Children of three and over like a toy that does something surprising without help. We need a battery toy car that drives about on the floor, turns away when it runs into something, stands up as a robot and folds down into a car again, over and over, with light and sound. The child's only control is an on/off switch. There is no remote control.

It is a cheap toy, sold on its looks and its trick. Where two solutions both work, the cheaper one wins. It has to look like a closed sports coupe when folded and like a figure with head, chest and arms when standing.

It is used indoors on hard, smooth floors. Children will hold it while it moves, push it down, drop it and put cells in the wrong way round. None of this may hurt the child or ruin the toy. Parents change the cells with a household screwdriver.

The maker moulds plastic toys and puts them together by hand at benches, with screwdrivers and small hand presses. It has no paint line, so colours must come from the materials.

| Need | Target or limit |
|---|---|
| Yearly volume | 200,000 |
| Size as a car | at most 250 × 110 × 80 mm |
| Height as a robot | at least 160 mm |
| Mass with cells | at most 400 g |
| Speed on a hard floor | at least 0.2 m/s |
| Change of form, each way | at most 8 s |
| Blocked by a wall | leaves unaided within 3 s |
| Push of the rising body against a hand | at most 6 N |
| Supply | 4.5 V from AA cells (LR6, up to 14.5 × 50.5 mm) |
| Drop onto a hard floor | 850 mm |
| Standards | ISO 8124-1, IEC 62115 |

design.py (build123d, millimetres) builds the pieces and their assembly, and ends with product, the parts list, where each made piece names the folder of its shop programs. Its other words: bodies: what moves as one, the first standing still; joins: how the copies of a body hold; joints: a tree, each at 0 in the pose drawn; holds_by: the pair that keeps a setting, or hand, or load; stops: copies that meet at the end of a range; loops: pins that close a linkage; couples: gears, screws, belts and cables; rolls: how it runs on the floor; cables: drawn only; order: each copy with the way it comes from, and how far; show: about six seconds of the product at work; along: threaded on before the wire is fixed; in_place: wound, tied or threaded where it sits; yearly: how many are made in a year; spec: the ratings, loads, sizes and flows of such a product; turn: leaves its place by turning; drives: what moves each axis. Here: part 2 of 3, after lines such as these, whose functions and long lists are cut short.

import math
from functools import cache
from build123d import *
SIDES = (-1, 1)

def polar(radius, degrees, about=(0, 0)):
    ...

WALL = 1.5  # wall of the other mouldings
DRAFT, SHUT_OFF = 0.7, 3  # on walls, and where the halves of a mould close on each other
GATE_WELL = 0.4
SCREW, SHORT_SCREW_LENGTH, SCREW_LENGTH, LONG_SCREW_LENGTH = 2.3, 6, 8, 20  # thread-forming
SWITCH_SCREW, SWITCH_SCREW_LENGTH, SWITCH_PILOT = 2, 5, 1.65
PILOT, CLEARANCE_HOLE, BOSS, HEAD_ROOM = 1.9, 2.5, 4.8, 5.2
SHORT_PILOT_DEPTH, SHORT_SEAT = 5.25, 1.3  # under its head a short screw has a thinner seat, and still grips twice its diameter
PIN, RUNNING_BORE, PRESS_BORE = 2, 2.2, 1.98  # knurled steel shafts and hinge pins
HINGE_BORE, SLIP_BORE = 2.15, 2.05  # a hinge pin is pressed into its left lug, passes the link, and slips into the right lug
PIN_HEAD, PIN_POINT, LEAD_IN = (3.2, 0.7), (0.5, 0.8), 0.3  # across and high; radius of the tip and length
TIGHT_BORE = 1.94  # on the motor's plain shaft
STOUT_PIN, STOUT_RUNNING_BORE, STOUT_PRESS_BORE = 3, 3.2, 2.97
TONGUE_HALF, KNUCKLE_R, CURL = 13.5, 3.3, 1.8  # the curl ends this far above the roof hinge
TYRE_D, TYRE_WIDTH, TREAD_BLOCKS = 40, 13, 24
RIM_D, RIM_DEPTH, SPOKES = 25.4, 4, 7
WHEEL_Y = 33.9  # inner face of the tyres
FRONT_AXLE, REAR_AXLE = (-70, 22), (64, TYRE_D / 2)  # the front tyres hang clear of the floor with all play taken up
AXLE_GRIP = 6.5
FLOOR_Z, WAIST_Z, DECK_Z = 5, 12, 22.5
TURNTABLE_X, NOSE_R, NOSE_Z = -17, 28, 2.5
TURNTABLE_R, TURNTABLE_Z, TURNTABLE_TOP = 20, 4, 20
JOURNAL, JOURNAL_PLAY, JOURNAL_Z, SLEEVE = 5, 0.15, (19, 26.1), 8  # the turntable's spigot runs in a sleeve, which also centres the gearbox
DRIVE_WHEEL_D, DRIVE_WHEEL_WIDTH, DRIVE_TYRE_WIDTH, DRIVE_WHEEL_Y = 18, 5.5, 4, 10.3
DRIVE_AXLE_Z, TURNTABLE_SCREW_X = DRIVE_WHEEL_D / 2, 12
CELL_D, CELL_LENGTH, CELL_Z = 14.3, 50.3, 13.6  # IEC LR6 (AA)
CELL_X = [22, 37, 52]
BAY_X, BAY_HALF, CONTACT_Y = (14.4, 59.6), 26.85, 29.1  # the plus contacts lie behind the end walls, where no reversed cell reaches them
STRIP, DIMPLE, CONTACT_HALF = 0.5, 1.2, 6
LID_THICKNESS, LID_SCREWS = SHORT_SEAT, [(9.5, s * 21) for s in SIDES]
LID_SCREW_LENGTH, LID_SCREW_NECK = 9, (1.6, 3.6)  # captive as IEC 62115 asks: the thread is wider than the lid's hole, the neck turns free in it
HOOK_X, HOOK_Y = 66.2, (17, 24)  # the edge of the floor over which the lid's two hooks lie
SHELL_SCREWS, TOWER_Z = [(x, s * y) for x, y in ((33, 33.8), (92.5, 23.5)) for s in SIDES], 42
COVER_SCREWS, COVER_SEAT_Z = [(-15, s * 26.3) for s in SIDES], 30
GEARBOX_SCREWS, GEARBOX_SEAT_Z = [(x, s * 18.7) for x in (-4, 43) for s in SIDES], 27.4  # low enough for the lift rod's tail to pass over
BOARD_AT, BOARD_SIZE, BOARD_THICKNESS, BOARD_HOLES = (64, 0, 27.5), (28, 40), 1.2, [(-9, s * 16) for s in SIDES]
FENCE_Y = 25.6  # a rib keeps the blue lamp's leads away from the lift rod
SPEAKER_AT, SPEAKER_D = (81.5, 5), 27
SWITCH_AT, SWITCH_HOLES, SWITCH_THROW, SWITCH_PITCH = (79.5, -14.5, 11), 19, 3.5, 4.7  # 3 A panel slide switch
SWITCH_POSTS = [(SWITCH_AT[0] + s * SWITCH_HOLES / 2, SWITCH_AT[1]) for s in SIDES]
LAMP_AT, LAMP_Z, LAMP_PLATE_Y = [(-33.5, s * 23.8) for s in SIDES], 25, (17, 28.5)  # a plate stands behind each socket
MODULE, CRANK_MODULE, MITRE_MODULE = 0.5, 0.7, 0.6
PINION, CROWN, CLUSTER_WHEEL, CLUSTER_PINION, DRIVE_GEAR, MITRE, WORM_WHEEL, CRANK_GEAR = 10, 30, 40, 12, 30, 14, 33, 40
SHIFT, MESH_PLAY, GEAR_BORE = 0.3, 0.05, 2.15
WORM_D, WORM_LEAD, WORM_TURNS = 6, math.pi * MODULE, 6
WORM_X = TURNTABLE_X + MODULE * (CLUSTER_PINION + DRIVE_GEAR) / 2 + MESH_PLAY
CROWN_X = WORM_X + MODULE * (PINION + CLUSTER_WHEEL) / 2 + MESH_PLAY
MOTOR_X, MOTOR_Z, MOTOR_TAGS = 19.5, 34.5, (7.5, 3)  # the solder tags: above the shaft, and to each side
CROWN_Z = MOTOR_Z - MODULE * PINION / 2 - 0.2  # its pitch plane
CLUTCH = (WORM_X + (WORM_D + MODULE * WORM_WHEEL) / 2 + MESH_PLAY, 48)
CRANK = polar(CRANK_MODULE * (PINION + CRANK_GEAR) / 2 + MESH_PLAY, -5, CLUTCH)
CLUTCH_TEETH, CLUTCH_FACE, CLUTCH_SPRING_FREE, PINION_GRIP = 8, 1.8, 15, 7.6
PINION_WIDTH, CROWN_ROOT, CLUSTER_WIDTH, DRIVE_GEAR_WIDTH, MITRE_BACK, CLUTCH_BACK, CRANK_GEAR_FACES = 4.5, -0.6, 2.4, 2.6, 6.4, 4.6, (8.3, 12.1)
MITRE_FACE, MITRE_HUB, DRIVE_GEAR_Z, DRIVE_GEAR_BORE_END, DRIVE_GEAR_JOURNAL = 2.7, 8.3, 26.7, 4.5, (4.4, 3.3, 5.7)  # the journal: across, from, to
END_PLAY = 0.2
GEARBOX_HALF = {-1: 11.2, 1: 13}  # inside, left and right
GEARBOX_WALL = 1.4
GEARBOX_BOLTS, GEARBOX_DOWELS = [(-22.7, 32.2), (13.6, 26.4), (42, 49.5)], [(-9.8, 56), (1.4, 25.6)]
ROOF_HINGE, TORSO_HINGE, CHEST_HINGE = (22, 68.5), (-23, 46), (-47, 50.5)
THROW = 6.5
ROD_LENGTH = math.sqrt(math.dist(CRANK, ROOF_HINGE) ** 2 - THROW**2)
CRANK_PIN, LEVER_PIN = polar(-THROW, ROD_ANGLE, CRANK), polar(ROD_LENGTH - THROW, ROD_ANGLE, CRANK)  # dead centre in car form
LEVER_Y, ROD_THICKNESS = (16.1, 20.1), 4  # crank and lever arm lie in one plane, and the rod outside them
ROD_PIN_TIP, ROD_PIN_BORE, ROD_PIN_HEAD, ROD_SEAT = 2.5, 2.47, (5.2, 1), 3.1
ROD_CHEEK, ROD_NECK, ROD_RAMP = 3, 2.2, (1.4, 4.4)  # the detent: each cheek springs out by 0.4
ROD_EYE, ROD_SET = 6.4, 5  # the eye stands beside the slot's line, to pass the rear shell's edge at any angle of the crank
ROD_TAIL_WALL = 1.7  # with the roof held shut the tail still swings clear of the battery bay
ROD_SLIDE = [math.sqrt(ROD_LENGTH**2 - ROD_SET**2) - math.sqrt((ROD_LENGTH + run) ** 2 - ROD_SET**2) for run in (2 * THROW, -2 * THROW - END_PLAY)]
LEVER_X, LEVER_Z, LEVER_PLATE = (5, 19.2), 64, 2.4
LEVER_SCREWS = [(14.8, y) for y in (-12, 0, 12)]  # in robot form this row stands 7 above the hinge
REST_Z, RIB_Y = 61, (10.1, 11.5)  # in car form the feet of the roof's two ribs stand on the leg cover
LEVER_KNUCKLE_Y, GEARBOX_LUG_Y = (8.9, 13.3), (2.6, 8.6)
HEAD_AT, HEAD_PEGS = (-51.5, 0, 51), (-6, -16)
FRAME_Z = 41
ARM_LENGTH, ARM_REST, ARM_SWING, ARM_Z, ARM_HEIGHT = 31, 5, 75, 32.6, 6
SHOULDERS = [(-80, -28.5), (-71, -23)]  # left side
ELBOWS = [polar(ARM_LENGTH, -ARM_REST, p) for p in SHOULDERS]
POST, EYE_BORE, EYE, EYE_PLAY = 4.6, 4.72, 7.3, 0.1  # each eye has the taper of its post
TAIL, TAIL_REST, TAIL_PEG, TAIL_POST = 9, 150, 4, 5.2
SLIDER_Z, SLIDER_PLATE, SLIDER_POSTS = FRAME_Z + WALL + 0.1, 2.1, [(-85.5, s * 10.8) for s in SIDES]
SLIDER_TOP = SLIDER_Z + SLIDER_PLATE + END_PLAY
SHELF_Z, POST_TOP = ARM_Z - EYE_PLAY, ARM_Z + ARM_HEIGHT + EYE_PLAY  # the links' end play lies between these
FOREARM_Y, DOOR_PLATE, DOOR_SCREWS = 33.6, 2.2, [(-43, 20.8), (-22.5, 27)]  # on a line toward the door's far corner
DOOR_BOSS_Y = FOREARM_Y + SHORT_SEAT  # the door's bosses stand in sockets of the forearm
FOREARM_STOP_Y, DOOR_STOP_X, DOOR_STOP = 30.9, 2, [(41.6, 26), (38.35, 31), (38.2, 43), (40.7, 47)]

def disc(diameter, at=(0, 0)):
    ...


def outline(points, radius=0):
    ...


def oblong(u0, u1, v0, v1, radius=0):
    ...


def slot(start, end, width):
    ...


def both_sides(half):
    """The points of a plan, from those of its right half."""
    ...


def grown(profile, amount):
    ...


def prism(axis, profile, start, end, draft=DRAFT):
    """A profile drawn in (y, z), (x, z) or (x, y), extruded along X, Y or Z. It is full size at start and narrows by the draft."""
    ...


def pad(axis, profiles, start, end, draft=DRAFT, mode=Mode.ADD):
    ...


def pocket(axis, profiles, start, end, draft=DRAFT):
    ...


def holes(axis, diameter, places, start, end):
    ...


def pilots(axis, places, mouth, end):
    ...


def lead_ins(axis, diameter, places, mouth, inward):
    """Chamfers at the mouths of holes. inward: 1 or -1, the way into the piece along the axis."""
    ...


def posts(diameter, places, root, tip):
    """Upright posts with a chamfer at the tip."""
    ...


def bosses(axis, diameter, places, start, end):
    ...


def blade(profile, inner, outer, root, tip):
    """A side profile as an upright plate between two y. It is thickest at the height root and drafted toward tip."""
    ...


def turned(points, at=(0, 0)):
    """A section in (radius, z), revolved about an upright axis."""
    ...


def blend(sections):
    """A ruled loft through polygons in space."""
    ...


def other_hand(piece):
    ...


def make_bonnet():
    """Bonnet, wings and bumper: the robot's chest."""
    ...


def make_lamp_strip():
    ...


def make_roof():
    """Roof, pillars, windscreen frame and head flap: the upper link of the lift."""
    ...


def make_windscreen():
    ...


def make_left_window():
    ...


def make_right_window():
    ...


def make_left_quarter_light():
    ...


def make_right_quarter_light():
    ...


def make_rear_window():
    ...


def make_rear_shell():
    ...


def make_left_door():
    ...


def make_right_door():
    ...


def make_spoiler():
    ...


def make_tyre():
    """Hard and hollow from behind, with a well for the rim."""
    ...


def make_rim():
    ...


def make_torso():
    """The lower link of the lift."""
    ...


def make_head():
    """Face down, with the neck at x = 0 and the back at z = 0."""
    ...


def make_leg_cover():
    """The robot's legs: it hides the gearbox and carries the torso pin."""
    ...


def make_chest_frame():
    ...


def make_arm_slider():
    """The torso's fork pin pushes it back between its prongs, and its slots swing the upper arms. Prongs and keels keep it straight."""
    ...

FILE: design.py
def arm_link(*tails):
    """A link with an eye at each end: the shoulder at the origin, the elbow along x. The shoulder eye reaches up to the chest frame."""
    shoulder, elbow, top = (0, 0), (ARM_LENGTH, 0), FRAME_Z - EYE_PLAY - ARM_Z
    pad("Z", slot(shoulder, elbow, 3.7), ARM_HEIGHT, 0)
    bosses("Z", EYE, [shoulder, elbow], ARM_HEIGHT, 0)
    bosses("Z", EYE, [shoulder], ARM_HEIGHT, top)
    for tail in tails:
        for end in (0, top - 0.2):
            pad("Z", slot(shoulder, tail, TAIL_POST + 0.2), ARM_HEIGHT, end)
        bosses("Z", TAIL_POST, [tail], top - 0.2, SLIDER_Z - 0.3 - ARM_Z)
        posts(TAIL_PEG, [tail], SLIDER_Z - 0.3 - ARM_Z, SLIDER_TOP + LEAD_IN - ARM_Z)
        pocket("Z", slot([0.6 * v for v in tail], tail, 2.2), 0, top - WALL)
    pocket("Z", slot((5.5, 0), (ARM_LENGTH - 5.5, 0), 1.3), 0, ARM_HEIGHT - WALL)
    pocket("Z", disc(EYE_BORE, shoulder), top, 0)
    pocket("Z", disc(EYE_BORE, elbow), 0, ARM_HEIGHT)


def make_guide_link():
    with BuildPart() as link:
        arm_link()
    return link.part


@cache
def make_left_upper_arm():
    with BuildPart() as arm:
        arm_link(polar(TAIL, TAIL_REST + ARM_REST))
    return arm.part


def make_right_upper_arm():
    return other_hand(make_left_upper_arm())


@cache
def make_left_forearm():
    """It hangs from both links by its posts, and carries the front wheel and the door."""
    x, z = FRONT_AXLE
    out, shelf, face = -FOREARM_Y, SHELF_Z, -FOREARM_Y - DOOR_PLATE
    plate = outline([(-49, z - 5.5), (-40, z - 5.5), (-17.8, 22.8), (-17.8, shelf - 0.9), (-49, shelf - 0.9)], 1)
    with BuildPart() as forearm:
        # a tray for the door; its rim is the stop against the leg cover
        pad("Y", plate, out, face)
        pad("Y", plate, out, -FOREARM_STOP_Y)
        pocket("Y", grown(plate, -WALL), -FOREARM_STOP_Y, out)
        pad("Y", oblong(-52, -46.2, z, shelf - 0.5), out, out + WALL)
        pad("Y", oblong(-76, -46, z - 5.5, z + 5.5, 1), out, -26)
        pad("Y", oblong(-82, -74.5, z - 7, z + 7, 2), out, -25)  # fist
        pad("Y", [oblong(-64.5, -48, z + dz - 0.6, z + dz + 0.6) for dz in (-3.4, 0, 3.4)], -26.2, -25.2)
        pocket("Y", [oblong(-65.5, -49.1, z - 4.1, z + 4.1), oblong(-80.6, -75.6, z - 5.6, z + 5.6, 0.8)], out, -27.4)
        pocket("Y", [oblong(-74.4, -66.7, z + s * 2.8, z + s * 4.2) for s in SIDES], out, -27.4)
        pad("Y", oblong(-52, -30.6, shelf - 1.9, shelf + 0.2), out, -22.9)
        pocket("Z", outline([(-37.5, -22), (-37.4, -26.5), (-30, out + 2), (-30, -22)]), shelf - 3, shelf + 1, 0)
        pad("Y", oblong(-47.5, -46, z + 4, shelf - 1), out, -26.2)
        pocket("Z", oblong(-60, -30, -40, -20), shelf, shelf + 1, 0)
        posts(POST, ELBOWS, shelf, POST_TOP)
        pilots("Z", ELBOWS, POST_TOP, shelf - 0.4)
        holes("Y", HINGE_BORE, [FRONT_AXLE], -35, -20)
        pocket("Y", disc(4.9, FRONT_AXLE), -24, -27.4)
        pocket("Y", [slot((at, z - 3.3), (at, z + 3.3), 1) for at in (-76.6, -66.1)], -24, -26.6)  # the grooves of knuckles and wrist
        pocket("Y", [disc(BOSS + 0.15, at) for at in DOOR_SCREWS], face, -DOOR_BOSS_Y)
        lead_ins("Y", BOSS + 0.15, DOOR_SCREWS, face, 1)
        holes("Y", CLEARANCE_HOLE, DOOR_SCREWS, -35, -30)
    return forearm.part


def make_right_forearm():
    return other_hand(make_left_forearm())


# ---- Lift linkage
LEVER_BEAM_X = 17.7  # beside the tongue the lever stays ahead of the rear shell's edge
LEVER_BACK = [(LEVER_BEAM_X, LEVER_Z), (LEVER_PIN[0] + 3.1, LEVER_PIN[1] + 1.2)]


def make_lift_lever():  # its plate and three screws show at the robot's waist
    top, (front, rear), (x, z), pin = LEVER_Z + LEVER_PLATE, LEVER_X, ROOF_HINGE, LEVER_PIN
    knuckle = outline([(LEVER_BEAM_X - 0.1, LEVER_Z), (x + 2.25, LEVER_Z), *[polar(2.2, a, ROOF_HINGE) for a in range(0, 121, 30)], (LEVER_BEAM_X, z)])
    arm = outline([(10.4, LEVER_Z), *LEVER_BACK, *[polar(3.3, a, pin) for a in (-22, -68, -112, -150)]])
    with BuildPart() as lever:
        pad("Z", outline([(front, -16), (LEVER_BEAM_X, -16), (LEVER_BEAM_X, LEVER_Y[1]), (front + 2, LEVER_Y[1]), (front, 16)]), LEVER_Z, top)
        pad("Z", oblong(rear - 3, rear, -LEVER_KNUCKLE_Y[1] + 0.2, LEVER_KNUCKLE_Y[1] - 0.2), LEVER_Z, top)
        pad("Z", oblong(LEVER_BEAM_X + 0.1, rear - 0.1, -LEVER_KNUCKLE_Y[0] - 1, LEVER_KNUCKLE_Y[0] + 1), top, z - 0.2)
        # the beam that carries the arm
        pad("Z", oblong(front + 2.2, LEVER_BEAM_X - 0.1, RIB_Y[1] + 0.5, LEVER_Y[1] - 0.2, 1), top, top + 1.4)
        add([blade(knuckle, s * LEVER_KNUCKLE_Y[0], s * LEVER_KNUCKLE_Y[1], LEVER_Z, z + 3) for s in SIDES])
        add(blade(arm, *LEVER_Y, LEVER_Z, 52))
        pocket("Z", [disc(BOSS + 0.5, at) for at in LEVER_SCREWS], z, LEVER_Z + SHORT_SEAT)
        holes("Z", CLEARANCE_HOLE, LEVER_SCREWS, 60, 70)
        holes("Y", HINGE_BORE, [ROOF_HINGE], -15, 15)
        holes("Y", ROD_PIN_BORE, [LEVER_PIN], 15, 25)
    return lever.part


ROD_TILT = math.degrees(math.asin(ROD_SET / ROD_LENGTH))
ROD_WIDTH = STOUT_RUNNING_BORE + 2 * ROD_CHEEK
ROD_TAIL = ROD_SLIDE[0] + ROD_CHEEK - ROD_TAIL_WALL  # the centre of its round end


def make_lift_rod():
    """The crank's pin sits in a detent in the middle of a long slot. Forced by hand it springs the cheeks apart and runs out along the slot,
    either way and for the whole lift; the shallow ramps let it snap home again at the crank's next dead centre."""
    eye, ends = polar(ROD_LENGTH, ROD_TILT), [(x, 0) for x in ROD_SLIDE]
    ramp = [(-ROD_RAMP[1], STOUT_RUNNING_BORE / 2), (-ROD_RAMP[0], ROD_NECK / 2), (ROD_RAMP[0], ROD_NECK / 2), (ROD_RAMP[1], STOUT_RUNNING_BORE / 2)]
    with BuildPart() as rod:
        pad("Z", [slot((ROD_TAIL, 0), ends[1], ROD_WIDTH), slot(ends[1], eye, 5.4), disc(ROD_EYE, eye)], 0, ROD_THICKNESS)
        pocket("Z", [slot(end, (s * ROD_RAMP[1], 0), STOUT_RUNNING_BORE) for s, end in zip(SIDES, ends)], 0, ROD_THICKNESS, 0)
        pocket("Z", outline(both_sides(ramp)), 0, ROD_THICKNESS, 0)
        holes("Z", ROD_SEAT, [(0, 0), eye], 0, ROD_THICKNESS)
    return rod.part


CRANK_FACE, CRANK_WIDTH = LEVER_Y[1] - LEVER_Y[0], 7


def make_crank():
    with BuildPart() as crank:
        pad("Z", slot((0, 0), (THROW, 0), CRANK_WIDTH), CRANK_FACE, 0)
        holes("Z", STOUT_PRESS_BORE, [(0, 0)], 0, CRANK_FACE)
        holes("Z", ROD_PIN_BORE, [(THROW, 0)], 0, CRANK_FACE)
    return crank.part


# ---- Gears, with their axis along z
def flank(module, teeth, shift, backlash):
    """Radius and half the tooth's angle, from root to tip of a 20 degree involute."""
    pitch, pressure = module * teeth / 2, math.radians(20)
    base, root, tip = pitch * math.cos(pressure), pitch + module * (shift - 1.25), pitch + module * (shift + 1)
    involute = lambda r: math.tan(a := math.acos(min(base / r, 1))) - a
    half = (module * (math.pi / 2 + 2 * shift * math.tan(pressure)) - backlash) / 2 / pitch + involute(pitch)
    return [(r, math.degrees(half - involute(r))) for r in (root + (tip - root) * k / 4 for k in range(5))]


def toothed(module, teeth, shift=0, phase=0):
    """A spur gear's outline, with a tooth at the angle phase."""
    side = flank(module, teeth, shift, 0.12 * module)
    with BuildSketch() as sketch:
        with BuildLine():
            for middle in (phase + 360 * k / teeth for k in range(teeth)):
                rising, falling = ([polar(r, middle + s * half) for r, half in side] for s in SIDES)
                Spline(*rising)
                Line(rising[-1], falling[-1])
                Spline(*falling[::-1])
                Line(falling[0], polar(side[0][0], middle + 360 / teeth - side[0][1]))
        make_face()
    return sketch.face()


def gate_well(face, inward):
    """A notch in a thrust face: the gate's mark stays below the face, and the notch holds grease."""
    pocket("Z", oblong(-0.75, 0.75, 0, 3), face, face + inward * GATE_WELL, 0)


def make_motor_pinion():
    with BuildPart() as pinion:
        pad("Z", toothed(MODULE, PINION, SHIFT), 0, PINION_WIDTH, 0)
        holes("Z", TIGHT_BORE, [(0, 0)], 0, PINION_WIDTH)
        lead_ins("Z", TIGHT_BORE, [(0, 0)], 0, 1)
    return pinion.part


def make_crown_gear():
    """z = 0 is the crown's pitch plane."""
    root, tip = CROWN_ROOT, 0.45
    widths = [(7.3, 0.46, 0.17), (8.6, 0.62, 0.1)]  # radius, half the tooth at its root and its tip
    with BuildPart() as crown:
        pad("Z", disc(17.2), root, root - 1.4, 0)
        pad("Z", disc(4.6), root - 1.4, root - 2.4)
        with PolarLocations(0, CROWN, start_angle=180 / CROWN):
            add(blend([[(r - 0.03, -foot, root), (r - 0.03, foot, root), (r - 0.03, land, tip), (r - 0.03, -land, tip)] for r, foot, land in widths]))
        pad("Z", toothed(MODULE, PINION, SHIFT, 180 / PINION), root, 4.2, 0)
        holes("Z", GEAR_BORE, [(0, 0)], -4, 5)
        gate_well(root - 2.4, 1)
    return crown.part


def make_cluster_gear():
    with BuildPart() as cluster:
        pad("Z", toothed(MODULE, CLUSTER_WHEEL, -SHIFT), 0, CLUSTER_WIDTH, 0)
        pad("Z", toothed(MODULE, CLUSTER_PINION, SHIFT), 0, -6.6, 0)
        pad("Z", disc(4.2), -6.6, -7.4)
        holes("Z", PRESS_BORE, [(0, 0)], -8, 3)
        pocket("Z", disc(PIN + 0.25), -7.4, -4.5)
    return cluster.part


def make_drive_gear():
    """The shaft bottoms in its blind bore, so the push that seats the mitre gear passes through the shoulder into the gearbox's rib."""
    journal, shoulder, top = DRIVE_GEAR_JOURNAL
    with BuildPart() as gear:
        pad("Z", toothed(MODULE, DRIVE_GEAR, -SHIFT, 180 / DRIVE_GEAR), 0, DRIVE_GEAR_WIDTH, 0)
        pad("Z", disc(SLEEVE + 2.6), 0, -0.2)
        pad("Z", disc(journal + 2.6), DRIVE_GEAR_WIDTH, shoulder)
        posts(journal, [(0, 0)], shoulder, top)
        holes("Z", PRESS_BORE, [(0, 0)], -1, DRIVE_GEAR_BORE_END)
    return gear.part


def make_mitre_gear():
    """The apex of its cones is the origin."""
    pitch, cone, back = MITRE_MODULE * MITRE / 2, MITRE_MODULE * MITRE / math.sqrt(2), MITRE_BACK
    side = flank(MITRE_MODULE, MITRE * math.sqrt(2), 0, 0.2 * MITRE_MODULE)
    side.append((side[-1][0] + 0.3, side[-1][1] - 1.3))
    gap = [(s * r * math.sin(a), r * math.cos(a) - cone) for s in SIDES for r, half in side[::s] for a in [math.radians(180 / MITRE / math.sqrt(2) - half)]]
    slope = (pitch + MITRE_MODULE / math.sqrt(2)) / (pitch - MITRE_MODULE / math.sqrt(2))
    with BuildPart() as mitre:
        add(turned([(0, MITRE_FACE), (MITRE_FACE * slope, MITRE_FACE), (4.7, 4.7 / slope), (4.7, back), (2.4, back), (2.35, MITRE_HUB), (0, MITRE_HUB)]))
        with PolarLocations(0, MITRE, start_angle=180 / MITRE):
            add(blend([[(k * (pitch + rise / math.sqrt(2)), k * wide, k * (pitch - rise / math.sqrt(2))) for wide, rise in gap] for k in (0.5, 1.6)]),
                mode=Mode.SUBTRACT)
        holes("Z", PRESS_BORE, [(0, 0)], 2, 9)
        gate_well(MITRE_HUB, -1)
    return mitre.part


def make_worm():
    """Single start, right-handed; z = 0 is the middle of the thread."""
    length, tip, root = WORM_LEAD * WORM_TURNS, WORM_D / 2 + MODULE, WORM_D / 2 - 1.25 * MODULE
    half_gap = lambda r: WORM_LEAD / 4 + 0.05 + (r - WORM_D / 2) * math.tan(math.radians(20))
    groove = Plane.XZ.location * outline([(root, -half_gap(root)), (tip + 0.1, -half_gap(tip + 0.1)), (tip + 0.1, half_gap(tip + 0.1)), (root, half_gap(root))])
    one_turn = Solid.sweep(groove, Wire([Edge.make_helix(WORM_LEAD, WORM_LEAD, WORM_D / 2)]), is_frenet=True)
    with BuildPart() as worm:
        add(Rot(0, 0, 90) * turned([(0, -12.2), (2.2, -12.2), (2.2, -length / 2), (tip, -length / 2 + 0.6), (tip, length / 2 - 0.6), (2.2, length / 2),
                                    (2.2, 5.8), (0, 5.8)]))
        for turn in range(-WORM_TURNS // 2 - 1, WORM_TURNS // 2 + 1):
            add(Pos(0, 0, turn * WORM_LEAD) * one_turn, mode=Mode.SUBTRACT)
        holes("Z", PRESS_BORE, [(0, 0)], -13, 7)
        pocket("Z", disc(PIN + 0.3), -12.2, -2)
        pocket("Z", oblong(-3, 3, 0.6, 3), 5.8, 5.8 - GATE_WELL, 0)  # for the gate's mark
    return worm.part


def ratchet(base, tip, phase):
    """The slip clutch's face teeth, with flanks of about 45 degrees."""
    with PolarLocations(0, CLUTCH_TEETH, start_angle=phase):
        add(blend([[(r, -0.27 * r, base), (r, 0.27 * r, base), (r, 0.09 * r, tip), (r, -0.09 * r, tip)] for r in (3.6, 5.7)]))


def make_worm_wheel():
    """Straight teeth, as the worm's lead angle is under 5 degrees."""
    with BuildPart() as wheel:
        pad("Z", toothed(MODULE, WORM_WHEEL, 0, 180), -CLUTCH_FACE, CLUTCH_FACE, 0)
        pocket("Z", disc(12.6), -CLUTCH_FACE, 0.2, 3)
        pad("Z", disc(7), 0.2, -CLUTCH_FACE, 3)
        pad("Z", disc(4.8), -CLUTCH_FACE, -CLUTCH_FACE - 2.5)
        ratchet(CLUTCH_FACE, CLUTCH_FACE + 0.8, 0)
        holes("Z", GEAR_BORE, [(0, 0)], -5, 3)
    return wheel.part


def make_clutch_pinion():
    tooth_end, end = CRANK_GEAR_FACES[1] + 0.2, GEARBOX_HALF[1] - END_PLAY
    with BuildPart() as pinion:
        pad("Z", disc(12), CLUTCH_FACE + 0.8, CLUTCH_BACK, 0)
        ratchet(CLUTCH_FACE + 0.8, CLUTCH_FACE, 180 / CLUTCH_TEETH)
        pad("Z", toothed(CRANK_MODULE, PINION, SHIFT, 5), CLUTCH_BACK, tooth_end, 0)
        pad("Z", disc(4.6), tooth_end, end)
        pocket("Z", disc(GEAR_BORE + 0.1), end, PINION_GRIP, 0.55)
        holes("Z", PRESS_BORE, [(0, 0)], 1, PINION_GRIP)
        gate_well(end, -1)
    return pinion.part


def make_crank_gear():
    front, back = CRANK_GEAR_FACES
    with BuildPart() as gear:
        pad("Z", toothed(CRANK_MODULE, CRANK_GEAR, -SHIFT, 185 + 180 / CRANK_GEAR), front, back, 0)
        pocket("Z", disc(22), front, back - 1.9, 3)
        pad("Z", disc(6.4), back - 1.9, front - 1.7)
        pad("Z", disc(6.4), back, back + 0.25)
        holes("Z", STOUT_PRESS_BORE, [(0, 0)], 5, 14)
    return gear.part


def coil(outer, wire, length):
    with BuildPart() as spring:
        pad("Z", disc(outer), 0, length, 0)
        holes("Z", outer - 2 * wire, [(0, 0)], 0, length)
    return spring.part


CAP_Y, CAP_FLANGE, CAP_LENGTH = END_PLAY - GEARBOX_HALF[-1], 1, 5
CLUTCH_SPRING = (6.6, 0.6, -CAP_Y - CAP_FLANGE - CLUTCH_FACE)  # outside, wire, fitted length


def make_spring_cap():
    """Pressed on the clutch shaft, it holds the spring down: the clutch goes into the gearbox as one unit."""
    with BuildPart() as cap:
        pad("Z", disc(CLUTCH_SPRING[0] + 1.2), 0, CAP_FLANGE)
        posts(4.8, [(0, 0)], CAP_FLANGE, CAP_LENGTH)
        holes("Z", PRESS_BORE, [(0, 0)], 0, CAP_LENGTH)
    return cap.part


def make_clutch_spring():
    return coil(*CLUTCH_SPRING)


# ---- Gearbox, split along the car's middle
PORCH_Z = DRIVE_GEAR_Z - 2 * END_PLAY - GEARBOX_WALL  # the floor steps up under the drive gear
GEARBOX_OUTLINE = [(-27, PORCH_Z), (-12, PORCH_Z), (-12, DECK_Z), (46.2, DECK_Z), (46.2, 52), *[polar(16.7, a, CRANK) for a in (32, 55, 78, 102, 125)],
                   (7, 58.9), (-12.3, 58.9), (-12.3, 37.7), (-21, 37.7), (-27, 34)]


def gearbox_lug():
    x, z = ROOF_HINGE
    with BuildSketch() as sketch:
        add([disc(4.4, ROOF_HINGE), outline([(x - 2.5, 62), (x + 3.4, 62), (x + CURL - 0.3, z - 3.4), (x + CURL - 0.3, z), (x - 2, z)])])
    return sketch.face()


def gearbox_half(side):
    inside, floor = side * GEARBOX_HALF[side], DECK_Z + GEARBOX_WALL
    outside, case = inside + side * GEARBOX_WALL, outline(GEARBOX_OUTLINE, 1)
    rib = DRIVE_GEAR_Z + DRIVE_GEAR_JOURNAL[1] + END_PLAY
    ribs = [oblong(-26, -11.2, rib, rib + 2.3), oblong(-21.2, -19.7, rib + 1, 36.8), oblong(-11.5, -3.8, 54, 55.8),
            oblong(WORM_X - 2.2, WORM_X + 2.2, floor - 0.5, 25.5), oblong(CROWN_X - 1.7, CROWN_X + 1.7, floor - 0.5, CROWN_Z - 3.1),
            oblong(CROWN_X - 1.9, CROWN_X + 2.4, CROWN_Z + 4.4, 38.9)]
    with BuildPart() as half:
        pad("Y", case, 0, outside)
        pocket("Y", grown(outline(GEARBOX_OUTLINE), -GEARBOX_WALL), 0, inside)
        pad("Y", ribs, inside, 0, 0.5)
        pad("Y", [disc(BOSS + 0.3, at) for at in GEARBOX_BOLTS] + [disc(4.4, at) for at in GEARBOX_DOWELS], inside, 0)
        # motor cradle for a 130 can, 20 x 15
        pad("Y", [oblong(x, x + 1.3, floor - 0.5, 30.8 if side > 0 and x < 30 else 40) for x in (25, 41.5)], inside, side * 7.55)
        pad("Y", oblong(MOTOR_X - 1.5, MOTOR_X - 0.1, floor - 0.5, 40 if side < 0 else 30.8), inside, 0, 0.5)
        holes("X", 6.1, [(0, MOTOR_Z)], MOTOR_X - 2, MOTOR_X)
        holes("X", 10.1, [(0, MOTOR_Z)], 44, 47)
        pocket("Y", oblong(44, 47, MOTOR_Z + MOTOR_TAGS[0] - 1.5, MOTOR_Z + MOTOR_TAGS[0] + 1.5), 0, side * (MOTOR_TAGS[1] + 1.8))
        # bearings
        holes("Z", SLEEVE + 0.1, [(TURNTABLE_X, 0)], DECK_Z, DRIVE_GEAR_Z)
        holes("Z", DRIVE_GEAR_JOURNAL[0] + 0.2, [(TURNTABLE_X, 0)], rib - 0.5, rib + 2.8)
        holes("Z", RUNNING_BORE, [(WORM_X, 0)], DECK_Z, 57.5)
        holes("Z", PIN + 0.05, [(CROWN_X, 0)], 25.7, 37.9)
        bosses("Y", 4.8, [CLUTCH], outside, outside + side * 1.8)
        holes("Y", GEAR_BORE, [CLUTCH], 0, outside + side * 0.8)
        lead_ins("Y", GEAR_BORE, [CLUTCH], inside, side)
        if side < 0:
            bosses("Y", 6.4, [CRANK], inside, inside + 3)
            lead_ins("Y", STOUT_RUNNING_BORE, [CRANK], inside + 3, side)
            pilots("Y", GEARBOX_BOLTS, 0, inside)
            pocket("Y", [disc(PIN + 0.1, at) for at in GEARBOX_DOWELS], 0, -9)
            lead_ins("Y", PIN + 0.1, GEARBOX_DOWELS, 0, side)
        else:
            thrust = CRANK_GEAR_FACES[1] + 0.25 + END_PLAY
            bosses("Y", 6.4, [CRANK], inside, thrust)
            bosses("Y", 6.4, [CRANK], outside, LEVER_Y[0] - END_PLAY)
            lead_ins("Y", STOUT_RUNNING_BORE, [CRANK], thrust, side)
            pocket("Y", [disc(CLEARANCE_HOLE + 0.28, at) for at in GEARBOX_BOLTS], 0, outside, 0.55)
            bosses("Y", PIN, GEARBOX_DOWELS, 0, -2.5)
        holes("Y", STOUT_RUNNING_BORE, [CRANK], side * 7, side * 16)
        # lug of the roof hinge, and feet
        pad("Y", gearbox_lug(), side * GEARBOX_LUG_Y[0], side * GEARBOX_LUG_Y[1], 0.5)
        holes("Y", PRESS_BORE if side < 0 else SLIP_BORE, [ROOF_HINGE], side * 2, side * 12)
        lead_ins("Y", PIN, [ROOF_HINGE], -GEARBOX_LUG_Y[1] if side < 0 else GEARBOX_LUG_Y[0], 1)
        for x, y in GEARBOX_SCREWS:
            if y * side > 0:
                pad("Y", oblong(x - 3.1, x + 3.1, GEARBOX_SEAT_Z, GEARBOX_SEAT_Z + SHORT_SEAT), outside - side * 0.5, y + side * 2.6, 0.5)
                pocket("Z", slot((x, y), (x, y + side * 5), CLEARANCE_HOLE), GEARBOX_SEAT_Z + 3, GEARBOX_SEAT_Z - 1, 0)
    return half.part


def make_left_gearbox_half():
    return gearbox_half(-1)


def make_right_gearbox_half():
    return gearbox_half(1)


# ---- Bump-and-go turntable, about its own axis
AXLE_RIB_Y = (MITRE_HUB + END_PLAY, DRIVE_WHEEL_Y - END_PLAY)  # the left rib takes the thrust of the mitre gear
TURNTABLE_SCREWS, TURNTABLE_SEAT_Z = [(s * TURNTABLE_SCREW_X, 0) for s in SIDES], 6.4


def make_turntable():
    ceiling, under = TURNTABLE_TOP - WALL, DRIVE_AXLE_Z + MITRE_HUB + END_PLAY
    with BuildPart() as table:
        add(turned([(0, under), (5.6, under), (6.4, ceiling), (TURNTABLE_R - 1.7, ceiling), (TURNTABLE_R - WALL, TURNTABLE_Z), (TURNTABLE_R, TURNTABLE_Z),
                    (TURNTABLE_R - 0.25, TURNTABLE_TOP), (5.4, TURNTABLE_TOP), (4.6, JOURNAL_Z[0]), (0, JOURNAL_Z[0])]))
        posts(JOURNAL, [(0, 0)], *JOURNAL_Z)
        pad("Z", [oblong(-9.5, 9.5, s * AXLE_RIB_Y[0], s * AXLE_RIB_Y[1]) for s in SIDES], ceiling, DRIVE_AXLE_Z - 0.9, 0.5)
        pocket("Y", slot((0, DRIVE_AXLE_Z - 0.05), (0, 2), RUNNING_BORE), -DRIVE_WHEEL_Y, DRIVE_WHEEL_Y, 0)
        bosses("Z", BOSS + 0.2, TURNTABLE_SCREWS, ceiling, TURNTABLE_SEAT_Z)
        pilots("Z", TURNTABLE_SCREWS, TURNTABLE_SEAT_Z, ceiling)
        holes("Z", GEAR_BORE, [(0, 0)], under, JOURNAL_Z[1])
    return table.part


def make_turntable_cover():
    low, tread = TURNTABLE_Z - 1.4, DRIVE_WHEEL_Y + DRIVE_WHEEL_WIDTH
    with BuildPart() as cover:
        pad("Z", disc(2 * TURNTABLE_R), TURNTABLE_Z, low)
        pocket("Z", [oblong(-8, 8, s * (tread - DRIVE_TYRE_WIDTH - 0.6), s * (tread + 0.6), 1) for s in SIDES], TURNTABLE_Z, low, 0)
        pad("Z", [oblong(-3, 3, s * AXLE_RIB_Y[0], s * AXLE_RIB_Y[1]) for s in SIDES], TURNTABLE_Z, DRIVE_AXLE_Z - 1.2)
        bosses("Z", 7.6, TURNTABLE_SCREWS, TURNTABLE_Z, TURNTABLE_SEAT_Z)
        pocket("Z", [disc(HEAD_ROOM, at) for at in TURNTABLE_SCREWS], low, TURNTABLE_SEAT_Z - WALL)
        holes("Z", CLEARANCE_HOLE, TURNTABLE_SCREWS, low, 8)
    return cover.part


HUB_R, HUB_KEYS, TREAD_Z = 7.2, 8, DRIVE_WHEEL_WIDTH - DRIVE_TYRE_WIDTH / 2


@cache
def make_drive_wheel():
    """A hard hub on the knurled axle. Notches in its rim key the tyre."""
    w, inner = DRIVE_WHEEL_WIDTH, DRIVE_WHEEL_WIDTH - DRIVE_TYRE_WIDTH
    with BuildPart() as wheel:
        with BuildSketch(Plane.XZ):
            Polygon((0, 0), (2.45, 0), (2.55, TREAD_Z - 0.7), (HUB_R - 1.8, TREAD_Z - 0.7), (HUB_R - 1.7, inner), (HUB_R - 0.1, inner), (HUB_R, TREAD_Z),
                    (HUB_R - 0.1, w), (HUB_R - 1.7, w), (HUB_R - 1.8, TREAD_Z + 0.7), (2.55, TREAD_Z + 0.7), (2.5, w), (0, w), align=None)
        revolve()
        with PolarLocations(0, HUB_KEYS, start_angle=180 / HUB_KEYS):
            pocket("Z", oblong(HUB_R - 0.7, HUB_R + 1, -0.8, 0.8), w, TREAD_Z, 3)
        with PolarLocations(0, HUB_KEYS):
            pocket("Z", oblong(HUB_R - 0.7, HUB_R + 1, -0.8, 0.8), inner, TREAD_Z - 0.5, 3)
        holes("Z", PRESS_BORE, [(0, 0)], 0, w)
    return wheel.part


def make_drive_tyre():
    """Moulded over the wheel."""
    r, w, inner = DRIVE_WHEEL_D / 2, DRIVE_WHEEL_WIDTH, DRIVE_WHEEL_WIDTH - DRIVE_TYRE_WIDTH
    with BuildPart() as tyre:
        with BuildSketch(Plane.XZ):
            Polygon((HUB_R - 1, inner), (r - 0.6, inner), (r - 0.1, inner + 0.7), (r, TREAD_Z), (r - 0.1, w - 0.7), (r - 0.6, w), (HUB_R - 1, w), align=None)
        revolve()
        add(make_drive_wheel(), mode=Mode.SUBTRACT)
    return tyre.part


# ---- Chassis
CHASSIS_REAR = [(11, 38.5), (42.5, 38.5), (42.5, 31.5), (97, 31.5), (101, 26)]
DECK_PLAN = both_sides([(-30, 27.5), (-27.5, 30.8), (-9.7, 30.8), (-9.7, 38.5)] + CHASSIS_REAR[1:])
TUB_PLAN = both_sides([(1, 31.5), (11, 31.5)] + CHASSIS_REAR)
CHASSIS_END = CHASSIS_REAR[-1][0]
DIFFUSER_ROWS = [(0, 112.2, 34.1), (13, 111.5, 33), (25.5, 108.9, 29.2)]  # y, and x and z of the lip under the bumper
# battery contacts: side, and x of the first and last cell that each touches
CONTACTS = [(-1, CELL_X[0], CELL_X[0]), (1, CELL_X[0], CELL_X[1]), (-1, CELL_X[1], CELL_X[2]), (1, CELL_X[2], CELL_X[2])]


def lid_outline(play):
    with BuildSketch() as sketch:
        add(oblong(BAY_X[0] - 1 - play, BAY_X[1] + 1 + play, -CONTACT_Y - 0.9 - play, CONTACT_Y + 0.9 + play, 0.8))
        add([slot((x, y), (CELL_X[1], y), 6.4 + 2 * play) for x, y in LID_SCREWS])
    return sketch.face()


def diffuser_underside(x, z):
    return [(CHASSIS_END, WAIST_Z), (CHASSIS_END + (x - CHASSIS_END) / 3, z - 10), (x - 0.2, z - 4), (x, z)]


def diffuser_wall(x, z):
    foot, knee, lip, top = diffuser_underside(x, z)
    return [(foot[0] - 1, foot[1]), foot, knee, lip, top, (x - 1.5, z), (x - 1.7, z - 3.2), (knee[0] - 1.4, knee[1] + 0.9), (foot[0] - 1, foot[1] + 2)]


def diffuser_fin(x, z):
    foot, knee, lip, _ = diffuser_underside(x, z)
    return [(knee[0] - 0.6, knee[1] - 0.5), (x - 1, z - 8), (lip[0] - 0.2, lip[1] + 0.2), (lip[0] - 0.8, lip[1] + 0.2)]

def diffuser(section):
    """A section in (x, z), swept across the tail under the bumper's hem."""
    rows = [(-y, x, z) for y, x, z in DIFFUSER_ROWS[:0:-1]] + DIFFUSER_ROWS
    half = DIFFUSER_ROWS[-1][0] - 0.1
    return blend([[(u, y, v) for u, v in section(x, z)] for y, x, z in rows]) & prism("Z", oblong(90, 120, -half, half), WAIST_Z, 40, SHUT_OFF + 0.2)


def make_chassis():
    """Round nose over the turntable, battery bay with the board on its roof, and a tub for speaker and switch."""
    ceiling, nose, inside = DECK_Z - WALL, (TURNTABLE_X, 0), FLOOR_Z + WALL
    with BuildPart() as chassis:
        pad("Z", outline(DECK_PLAN), WAIST_Z, DECK_Z)
        pad("Z", outline(TUB_PLAN), WAIST_Z, FLOOR_Z)
        bosses("Z", 6.4, LAMP_AT, WAIST_Z, LAMP_Z + 1)
        pad("Z", [oblong(x, -28, y - 3, y + 3) for x, y in LAMP_AT], WAIST_Z, DECK_Z)
        pad("Z", [oblong(-32, -28.5, s * LAMP_PLATE_Y[0], s * LAMP_PLATE_Y[1]) for s in SIDES], WAIST_Z, DECK_Z)
        pad("Z", [oblong(-31.8, -30.15, s * (LAMP_PLATE_Y[0] + 0.2), s * (LAMP_PLATE_Y[1] - 0.2)) for s in SIDES], DECK_Z, LAMP_Z + 2)
        pocket("Z", grown(outline(DECK_PLAN), -1.55), DECK_Z, WAIST_Z + WALL)
        pocket("Z", grown(outline(TUB_PLAN), -1.7), WAIST_Z + WALL, inside)
        pocket("Z", [slot(at, (-25, at[1]), 3.1) for at in LAMP_AT], LAMP_Z + 2, WAIST_Z + WALL)
        holes("Z", 3.9, LAMP_AT, LAMP_Z + 2, LAMP_Z)
        # round nose, with the turntable's well under it
        add(turned([(0, NOSE_Z), (NOSE_R - 0.15, NOSE_Z), (NOSE_R, WAIST_Z), (NOSE_R - 1.6, WAIST_Z + 1), (NOSE_R - 1.8, 17.5), (NOSE_R - 2.6, 20.3),
                    (NOSE_R - 4.4, 22), (NOSE_R - 6.5, DECK_Z), (0, DECK_Z)], nose))
        # battery bay, posts and towers
        pad("Z", oblong(BAY_X[0] - 1.6, BAY_X[1] + 1.6, -31.2, 31.2), inside, DECK_Z)
        add(prism("Z", disc(2 * NOSE_R + 0.2, nose), inside, WAIST_Z) & prism("Z", outline(TUB_PLAN), WAIST_Z, FLOOR_Z))
        bosses("Z", BOSS + 0.2, COVER_SCREWS, WAIST_Z + WALL, COVER_SEAT_Z)
        pad("Z", [oblong(x - 1.6, x + 1.6, y, y * 1.15) for x, y in COVER_SCREWS], WAIST_Z + WALL, DECK_Z)
        board_posts = [(BOARD_AT[0] + x, y) for x, y in BOARD_HOLES]
        bosses("Z", BOSS, GEARBOX_SCREWS, ceiling, GEARBOX_SEAT_Z)
        bosses("Z", BOSS, board_posts, DECK_Z, BOARD_AT[2])
        bosses("Z", BOSS, SWITCH_POSTS, inside, SWITCH_AT[2])
        bosses("Z", 8.4, LID_SCREWS, inside, FLOOR_Z + LID_THICKNESS + 1.3)
        bosses("Z", BOSS + 0.2, LID_SCREWS, inside, FLOOR_Z + LID_SCREW_LENGTH + 2)
        pad("Z", [oblong(x, BAY_X[0] - 1, y - 1.5, y + 1.5) for x, y in LID_SCREWS], inside, FLOOR_Z + LID_SCREW_LENGTH + 2)
        pad("Z", oblong(BAY_X[0], 44, FENCE_Y - WALL / 2, FENCE_Y + WALL / 2), DECK_Z, DECK_Z + 3.5)
        bosses("Z", 8.6, SHELL_SCREWS, inside, TOWER_Z)
        bosses("Z", SPEAKER_D + 2.6, [SPEAKER_AT], inside, inside + 2.5)
        holes("Z", SPEAKER_D + 0.2, [SPEAKER_AT], inside, inside + 3)
        # diffuser with its fins
        add(diffuser(diffuser_wall))
        add([diffuser(diffuser_fin) & blade(oblong(90, 120, 0, 40), y - 0.8, y + 0.8, 31, WAIST_Z) for y in (-21, -15, -9, -3, 3, 9, 15, 21)])
        for s in SIDES:
            pad("Y", disc(4.8, REAR_AXLE), s * 30.6, s * (WHEEL_Y - 0.3))
        # hollows from below
        well = TURNTABLE_R + 1
        add(turned([(0, 0), (well + 0.25, 0), (well, ceiling), (0, ceiling)], nose), mode=Mode.SUBTRACT)
        add(turned([(well + 1.7, 0), (NOSE_R - 1.4, 0), (NOSE_R - 1.6, WAIST_Z - 0.7), (NOSE_R - 3.1, WAIST_Z + 0.3), (NOSE_R - 3.3, 17.2),
                    (NOSE_R - 3.9, 19.3), (well + 1.9, 19.3)], nose), mode=Mode.SUBTRACT)
        posts(SLEEVE, [nose], DECK_Z, JOURNAL_Z[1])
        bosses("Z", SLEEVE, [nose], ceiling, JOURNAL_Z[0])
        pocket("Z", disc(JOURNAL + JOURNAL_PLAY, nose), *JOURNAL_Z)
        pocket("Z", lid_outline(0.2), FLOOR_Z, FLOOR_Z + LID_THICKNESS, 0)
        pocket("Z", [oblong(BAY_X[1], BAY_X[1] + 2, s * (HOOK_Y[0] - 0.2), s * (HOOK_Y[1] + 0.2)) for s in SIDES], FLOOR_Z, FLOOR_Z + LID_THICKNESS, 0)
        pocket("Z", [oblong(BAY_X[1] + 1.7, HOOK_X, s * (HOOK_Y[0] - 0.2), s * (HOOK_Y[1] + 0.2)) for s in SIDES], FLOOR_Z, inside, 0)
        pocket("Z", oblong(*BAY_X, -BAY_HALF, BAY_HALF), FLOOR_Z, ceiling, 0.5)
        for s, first, last in CONTACTS:
            pocket("Z", oblong(first - CONTACT_HALF - 0.25, last + CONTACT_HALF + 0.25, s * (CONTACT_Y - 0.9), s * (CONTACT_Y + 0.14)), FLOOR_Z, ceiling, 0.5)
            pocket("Z", oblong(first - 4.7, last + 4.7, s * 26, s * (CONTACT_Y - 0.5)), FLOOR_Z, ceiling, 0.5)
            if first == last:
                pocket("Z", oblong(first - 1.8, first + 1.8, s * (CONTACT_Y - 1), s * CONTACT_Y), 20, 23, 0)
        pad("Z", [oblong((a + b) / 2 - 0.75, (a + b) / 2 + 0.75, -20, 20) for a, b in zip(CELL_X, CELL_X[1:])], ceiling, ceiling - 3.4)
        pocket("Z", [disc(HEAD_ROOM + 0.6, at) for at in SHELL_SCREWS], FLOOR_Z, TOWER_Z - WALL)
        holes("Z", CLEARANCE_HOLE, SHELL_SCREWS, 38, 44)
        pilots("Z", COVER_SCREWS, COVER_SEAT_Z, 18)
        pilots("Z", GEARBOX_SCREWS, GEARBOX_SEAT_Z, GEARBOX_SEAT_Z - SHORT_PILOT_DEPTH)
        pilots("Z", board_posts, BOARD_AT[2], BOARD_AT[2] - SHORT_PILOT_DEPTH - 0.1)
        pocket("Z", [disc(CLEARANCE_HOLE + 0.1, at) for at in LID_SCREWS], FLOOR_Z + LID_THICKNESS, FLOOR_Z + LID_SCREW_NECK[1])
        pilots("Z", LID_SCREWS, FLOOR_Z + LID_SCREW_NECK[1], FLOOR_Z + LID_SCREW_LENGTH + 0.7)
        pocket("Z", [disc(SWITCH_PILOT, at) for at in SWITCH_POSTS], SWITCH_AT[2], FLOOR_Z + 0.9, 0.55)
        pocket("Z", oblong(SWITCH_AT[0] - 4, SWITCH_AT[0] + 4, SWITCH_AT[1] - 2, SWITCH_AT[1] + 2), inside, FLOOR_Z, 0)
        pocket("Z", [slot(*[(SPEAKER_AT[0] + dx, SPEAKER_AT[1] + s * (9 - abs(dx) / 2)) for s in SIDES], 1.6) for dx in (-7, -3.5, 0, 3.5, 7)], inside,
               FLOOR_Z, 0)
        holes("Y", RUNNING_BORE, [REAR_AXLE], -35, 35)
    return chassis.part


HOOK_UNDERSIDE = [(HOOK_X - 1.6, 0), (HOOK_X - 0.2, WALL + 0.1), (HOOK_X + 2, WALL + 0.1)]


def make_battery_lid():
    """Hooked in at the rear, swung up, and screwed at the front."""
    hook = outline([(BAY_X[1], 0), *HOOK_UNDERSIDE, (HOOK_X + 1.9, 2.5), (HOOK_X + 1.3, 3), (HOOK_X - 0.9, 3), (HOOK_X - 2.4, LID_THICKNESS),
                    (BAY_X[1], LID_THICKNESS)])
    with BuildPart() as lid:
        pad("Z", lid_outline(0), 0, LID_THICKNESS, 0)
        for s in SIDES:
            pad("Y", hook, s * HOOK_Y[0], s * HOOK_Y[1], 0)
        holes("Z", PILOT, LID_SCREWS, 0, LID_THICKNESS)
    return lid.part


# ---- Electrics and steel parts
CONTACT_HEIGHT, DIMPLE_D, CONTACT_CORNER = 7.1, 1.2, 0.5  # half the plate's height
TAG = (3.2, 13)  # width and reach of the solder tag
CONTACT_HOLE, CONTACT_HOLE_AT = 1.5, {1: (0, 11.3), 2: ((CELL_X[1] - CELL_X[0]) / 2, 0)}  # by the number of cells


def contact_outline(cells):
    """In the flat, with the first cell's centre at the origin and y up the bay. A single contact has a solder tag."""
    end = (CELL_X[1] - CELL_X[0]) * (cells - 1) + CONTACT_HALF
    tag = [(TAG[0] / 2, CONTACT_HEIGHT), (TAG[0] / 2, TAG[1]), (-TAG[0] / 2, TAG[1]), (-TAG[0] / 2, CONTACT_HEIGHT)] if cells == 1 else []
    return [(-CONTACT_HALF, -CONTACT_HEIGHT), (end, -CONTACT_HEIGHT), (end, CONTACT_HEIGHT), *tag, (-CONTACT_HALF, CONTACT_HEIGHT)]


def contact(cells):
    dimples = [(x - CELL_X[0], 0) for x in CELL_X[:cells]]
    with BuildPart() as plate:
        pad("Z", outline(contact_outline(cells), CONTACT_CORNER), 0, STRIP, 0)
        pad("Z", [disc(DIMPLE_D + 2 * DIMPLE, at) for at in dimples], STRIP, STRIP + DIMPLE, 45)
        pocket("Z", [disc(DIMPLE_D + 2 * DIMPLE, at) for at in dimples], 0, DIMPLE, 45)
        holes("Z", CONTACT_HOLE, [CONTACT_HOLE_AT[cells]], 0, STRIP)
    return plate.part


def make_terminal_contact():
    return contact(1)


def make_bridge_contact():
    return contact(2)


CELL_TIP_Y = CONTACT_Y - STRIP - DIMPLE
CELL_SPRING, CELL_SPRING_FREE = (4.8, 0.45, CELL_TIP_Y + CONTACT_Y - STRIP - CELL_LENGTH), 10  # outside, wire, fitted length


def make_cell_spring():
    return coil(*CELL_SPRING)


WIRE, PLUG_PITCH, PLUG_HEIGHT = 0.9, 2, 8  # JST PH
TAG_Y, TAG_Z, SWITCH_PIN_Z = CONTACT_Y - STRIP, CELL_Z + CONTACT_HOLE_AT[1][1], SWITCH_AT[2] + 10.5
# The board's sockets: the place of pin 1, and the number of ways along +y. No two have the same number, so no plug fits another's socket
SOCKETS = {"Supply": ((10, -11), 2), "Motor": ((-11, -2), 3), "Loom": ((10, 3.2), 6)}


def make_board():
    with BuildPart() as board:
        pad("Z", oblong(-BOARD_SIZE[0] / 2, BOARD_SIZE[0] / 2, -BOARD_SIZE[1] / 2, BOARD_SIZE[1] / 2), 0, BOARD_THICKNESS, 0)
        holes("Z", CLEARANCE_HOLE, BOARD_HOLES, 0, BOARD_THICKNESS)
    return board.part


def shaft(diameter, length, point=LEAD_IN):
    with BuildPart() as steel:
        Cylinder(diameter / 2, length, align=(Align.CENTER, Align.CENTER, Align.MIN))
        chamfer(steel.edges().filter_by(GeomType.CIRCLE), point)
    return steel.part


def pin_section(length, head=PIN_HEAD):
    """A pointed pin in (radius, z), with the underside of its head at z = 0."""
    r, high = head[0] / 2, head[1]
    return [(0, -high), (r - 0.2, -high), (r, 0.2 - high), (r, 0), (PIN / 2, 0), (PIN / 2, length - PIN_POINT[1]), (PIN_POINT[0], length), (0, length)]


def revolved(section):
    with BuildPart() as steel:
        with BuildSketch(Plane.XZ):
            Polygon(*section, align=None)
        revolve()
    return steel.part


WORM_SHAFT, CLUTCH_SHAFT, CRANK_SHAFT, REAR_SHAFT = 34, 27.6, 32, 2 * (WHEEL_Y + AXLE_GRIP)
DRIVE_SHAFT = DRIVE_GEAR_Z + DRIVE_GEAR_BORE_END - DRIVE_AXLE_Z - MITRE_FACE  # the mitre gear is pressed on flush with its end
CLUTCH_SHAFT_Y = (GEARBOX_HALF[1] - GEARBOX_HALF[-1] - CLUTCH_SHAFT) / 2
DRIVE_AXLE = 2 * (DRIVE_WHEEL_Y + DRIVE_WHEEL_WIDTH)
ROOF_PIN, CHEST_PIN, BREAST_PIN, TORSO_PIN, FORK_PIN_LENGTH = 27.4, 29.5, 40.5, 60, 13.5
STUB_LENGTH, STUB_HEAD = 13, (3.8, 0.9)
# The roof pin has no room for a head, and is pressed in flush with the lever's knuckle
ROOF_PIN_SECTION = [(0, 0), (PIN / 2 - LEAD_IN, 0), (PIN / 2, LEAD_IN), *pin_section(ROOF_PIN)[5:]]
# The rod pins stop on their shoulder, and their head keeps the rod on
ROD_JOURNAL, ROD_PIN_GRIP = ROD_THICKNESS + 2 * END_PLAY, CRANK_FACE - 0.1
ROD_PIN_SECTION = [*pin_section(0, ROD_PIN_HEAD)[:4], (STOUT_PIN / 2, 0), (STOUT_PIN / 2, ROD_JOURNAL), (ROD_PIN_TIP / 2, ROD_JOURNAL),
                   (ROD_PIN_TIP / 2, ROD_JOURNAL + ROD_PIN_GRIP - LEAD_IN), (ROD_PIN_TIP / 2 - LEAD_IN, ROD_JOURNAL + ROD_PIN_GRIP),
                   (0, ROD_JOURNAL + ROD_PIN_GRIP)]


def make_roof_pin():
    return revolved(ROOF_PIN_SECTION)


def make_chest_pin():
    return revolved(pin_section(CHEST_PIN))


def make_breast_pin():
    return revolved(pin_section(BREAST_PIN))


def make_torso_pin():
    return revolved(pin_section(TORSO_PIN))


def make_fork_pin():
    return revolved(pin_section(FORK_PIN_LENGTH))


def make_rod_pin():
    return revolved(ROD_PIN_SECTION)


def make_stub_axle():
    return revolved(pin_section(STUB_LENGTH, STUB_HEAD))


def make_clutch_shaft():
    return shaft(PIN, CLUTCH_SHAFT)


def make_worm_shaft():
    return shaft(PIN, WORM_SHAFT)


def make_drive_shaft():
    return shaft(PIN, DRIVE_SHAFT)


def make_drive_axle():
    return shaft(PIN, DRIVE_AXLE)


def make_crank_shaft():
    return shaft(STOUT_PIN, CRANK_SHAFT)


def make_rear_axle():
    return shaft(PIN, REAR_SHAFT)


# ---- Bought parts
def make_screw(length, flange=0, neck=None):
    head = [(flange / 2, 0), (flange / 2, 0.5), (2.2, 0.5)] if flange else [(2.2, 0)]
    shank = [(SCREW / 2, -neck[1]), (neck[0] / 2, -neck[1]), (neck[0] / 2, 0)] if neck else [(SCREW / 2, 0)]
    with BuildPart() as screw:
        add(turned([(0, -length), (0.25, -length), (SCREW / 2, 1.8 - length), *shank, *head, (2.2, 1.1), (1.45, 1.9), (0, 1.9)]))
        pocket("Z", [oblong(-1.1, 1.1, -0.25, 0.25), oblong(-0.25, 0.25, -1.1, 1.1)], 2, 1, 0)
    return screw.part


def make_switch_screw():
    r, length = SWITCH_SCREW / 2, SWITCH_SCREW_LENGTH
    with BuildPart() as screw:
        add(turned([(0, -length), (0.2, -length), (r, 1.6 - length), (r, 0), (1.9, 0), (1.9, 0.95), (1.25, 1.65), (0, 1.65)]))
        pocket("Z", [oblong(-1, 1, -0.2, 0.2), oblong(-0.2, 0.2, -1, 1)], 2, 0.9, 0)
    return screw.part


def socket_plan(ways, inset):
    return oblong(inset - 1.7, 2.8 - inset, inset - 1.95, (ways - 1) * PLUG_PITCH + 1.95 - inset)


def make_socket(ways):
    """JST PH, top entry: pin 1 is at the origin, and the window in its wall takes the plug's key."""
    with BuildPart() as socket:
        pad("Z", socket_plan(ways, 0), 0, 6, 0)
        pocket("Z", socket_plan(ways, 0.5), 1.2, 6, 0)
        pocket("Z", oblong(-1.7, -1, 0.5, (ways - 1) * PLUG_PITCH - 0.5), 2, 6, 0)
    return socket.part


def make_plug(ways):
    with BuildPart() as plug:
        pad("Z", socket_plan(ways, 0.48), 1.2, 6, 0)  # a friction lock
        pad("Z", oblong(-1.7, -1, 0.55, (ways - 1) * PLUG_PITCH - 0.55), 2.5, 6, 0)
        pad("Z", socket_plan(ways, 0.05), 6, PLUG_HEIGHT, 0)
    return plug.part


def make_crown_pin():
    return shaft(PIN, 12, 0.2)


def make_motor():
    """The can of a 130 motor: its shaft points along +z from the front face."""
    with BuildPart() as motor:
        pad("Z", disc(20), 0, -25, 0)
        pad("Z", oblong(-11, 11, -7.5, 7.5), 0, -25, 0, Mode.INTERSECT)
        pad("Z", disc(6), 0, 1.6, 0)
        pad("Z", disc(10), -25, -27, 0)
        pad("Z", [oblong(MOTOR_TAGS[0] - 0.15, MOTOR_TAGS[0] + 0.15, s * MOTOR_TAGS[1] - 0.9, s * MOTOR_TAGS[1] + 0.9) for s in SIDES], -25, -28, 0)
        holes("Z", 13.2, [(0, 0)], -2, -17)
        holes("Z", PIN + 0.04, [(0, 0)], 2, -26)
    return motor.part


def make_motor_shaft():
    with BuildPart() as rotor:
        pad("Z", disc(PIN), -25.9, 9.5, 0)
        pad("Z", disc(12.6), -2.2, -16.8, 0)
    return rotor.part


def make_cell():
    r = CELL_D / 2
    with BuildPart() as cell:
        add(turned([(0, 0), (r - 0.4, 0), (r, 0.5), (r, CELL_LENGTH - 1.7), (r - 0.4, CELL_LENGTH - 1.2), (2.55, CELL_LENGTH - 1.2), (2.55, CELL_LENGTH),
                    (0, CELL_LENGTH)]))
    return cell.part


def make_speaker():
    r = SPEAKER_D / 2
    with BuildPart() as speaker:
        add(turned([(0, 1), (r - 1.5, 0.6), (r - 1.5, 0), (r, 0), (r, 2.4), (8, 3.2), (7, 3.2), (7, 5.2), (0, 5.2)]))
    return speaker.part


def make_switch():
    with BuildPart() as switch:
        pad("Z", oblong(-11.6, 11.6, -3.6, 3.6), 0, 0.5, 0)
        pad("Z", oblong(-7, 7, -3.6, 3.6), 0.5, 7, 0)
        pad("Z", [oblong(k * SWITCH_PITCH - 0.9, k * SWITCH_PITCH + 0.9, -0.3, 0.3) for k in (-1, 0, 1)], 7, SWITCH_PIN_Z - SWITCH_AT[2], 0)
        pocket("Z", oblong(-1.5 - SWITCH_THROW / 2, 1.5 + SWITCH_THROW / 2, -1.55, 1.55), 0, 2.5, 0)
        holes("Z", SWITCH_SCREW + 0.2, [(s * SWITCH_HOLES / 2, 0) for s in SIDES], 0, 1)
    return switch.part


def make_switch_knob():
    with BuildPart() as knob:
        pad("Z", oblong(-1.5, 1.5, -1.5, 1.5), 2.45, -8, 0)
    return knob.part


def make_lamp():
    with BuildPart() as lamp:
        pad("Z", disc(3.8), 0, 1, 0)
        pad("Z", disc(3), 1, 5.16, 0)
        fillet(lamp.edges().sort_by(Axis.Z)[-1], 1.45)
        pad("Z", oblong(-1.5, 1.5, -0.25, 0.25), 0, -4, 0)
    return lamp.part


# ---- Places
def along_y(at, y, side=1):
    """At (x, z), with the piece's z toward that side of the car."""
    return Pos(at[0], y, at[1]) * Rot(-90 * side, 0, 0)


def from_below(at, z):
    return Pos(*at, z) * Rot(180, 0, 0)


def on_board(socket):
    return Pos(BOARD_AT) * Pos(*SOCKETS[socket][0], BOARD_THICKNESS)


def on_end_wall(side, x):
    """Against an end wall of the battery bay, with the piece's z into the bay and its y upward."""
    return Pos(x, side * CONTACT_Y, CELL_Z) * Rot(0, 0, 90 - 90 * side) * Rot(90, 0, 0)


MOTOR_PLACE = Pos(MOTOR_X, 0, MOTOR_Z) * Rot(0, -90, 0)
CELL_PLUS = (-1, 1, -1)  # the side on which each cell has its plus pole
FLANGE = 6.4


if __name__ == "__main__":
    short_screw, screw, long_screw = make_screw(SHORT_SCREW_LENGTH), make_screw(SCREW_LENGTH), make_screw(LONG_SCREW_LENGTH)
    flanged_screw, lid_screw, switch_screw = make_screw(SHORT_SCREW_LENGTH, FLANGE), make_screw(LID_SCREW_LENGTH, 0, LID_SCREW_NECK), make_switch_screw()
    rod_pin, drive_wheel, drive_tyre = make_rod_pin(), make_drive_wheel(), make_drive_tyre()
    tyre, rim, stub_axle, guide_link, mitre_gear = make_tyre(), make_rim(), make_stub_axle(), make_guide_link(), make_mitre_gear()
    cell, cell_spring, terminal, bridge, lamp = make_cell(), make_cell_spring(), make_terminal_contact(), make_bridge_contact(), make_lamp()
    wheels = [along_y(axle, s * WHEEL_Y, s) for axle in (FRONT_AXLE, REAR_AXLE) for s in SIDES]
    drive_axle = (TURNTABLE_X, DRIVE_AXLE_Z)
    assembly = Compound(children=[
        Location() * make_chassis(),  # Chassis-1
        Location() * make_rear_shell(),  # Rear shell-1
        Location() * make_rear_window(),  # Rear window-1
        Location() * make_left_quarter_light(),  # Left quarter light-1
        Location() * make_right_quarter_light(),  # Right quarter light-1
        Location() * make_spoiler(),  # Spoiler-1
        Location() * make_leg_cover(),  # Leg cover-1
        Location() * make_roof(),  # Roof-1
        Location() * make_windscreen(),  # Windscreen-1
        Location() * make_left_window(),  # Left window-1
        Location() * make_right_window(),  # Right window-1
        Pos(HEAD_AT) * make_head(),  # Head-1
        Location() * make_torso(),  # Torso-1
        Location() * make_bonnet(),  # Bonnet-1
        Location() * make_lamp_strip(),  # Lamp strip-1
        Location() * make_chest_frame(),  # Chest frame-1
        Location() * make_arm_slider(),  # Arm slider-1
        Pos(*SHOULDERS[0], ARM_Z) * Rot(0, 0, -ARM_REST) * make_left_upper_arm(),  # Left upper arm-1
        Pos(SHOULDERS[0][0], -SHOULDERS[0][1], ARM_Z) * Rot(0, 0, ARM_REST) * make_right_upper_arm(),  # Right upper arm-1
        *[Pos(SHOULDERS[1][0], -s * SHOULDERS[1][1], ARM_Z) * Rot(0, 0, s * ARM_REST) * guide_link for s in SIDES],  # Guide link
        Location() * make_left_forearm(),  # Left forearm-1
        Location() * make_right_forearm(),  # Right forearm-1
        Location() * make_left_door(),  # Left door-1
        Location() * make_right_door(),  # Right door-1
        *[place * tyre for place in wheels],  # Tyre
        *[place * Pos(0, 0, TYRE_WIDTH - RIM_DEPTH - 0.3) * rim for place in wheels],  # Rim
        *[along_y(FRONT_AXLE, s * (WHEEL_Y + AXLE_GRIP - STUB_LENGTH - 0.1), s) * stub_axle for s in SIDES],  # Stub axle
        along_y(REAR_AXLE, -REAR_SHAFT / 2) * make_rear_axle(),  # Rear axle-1
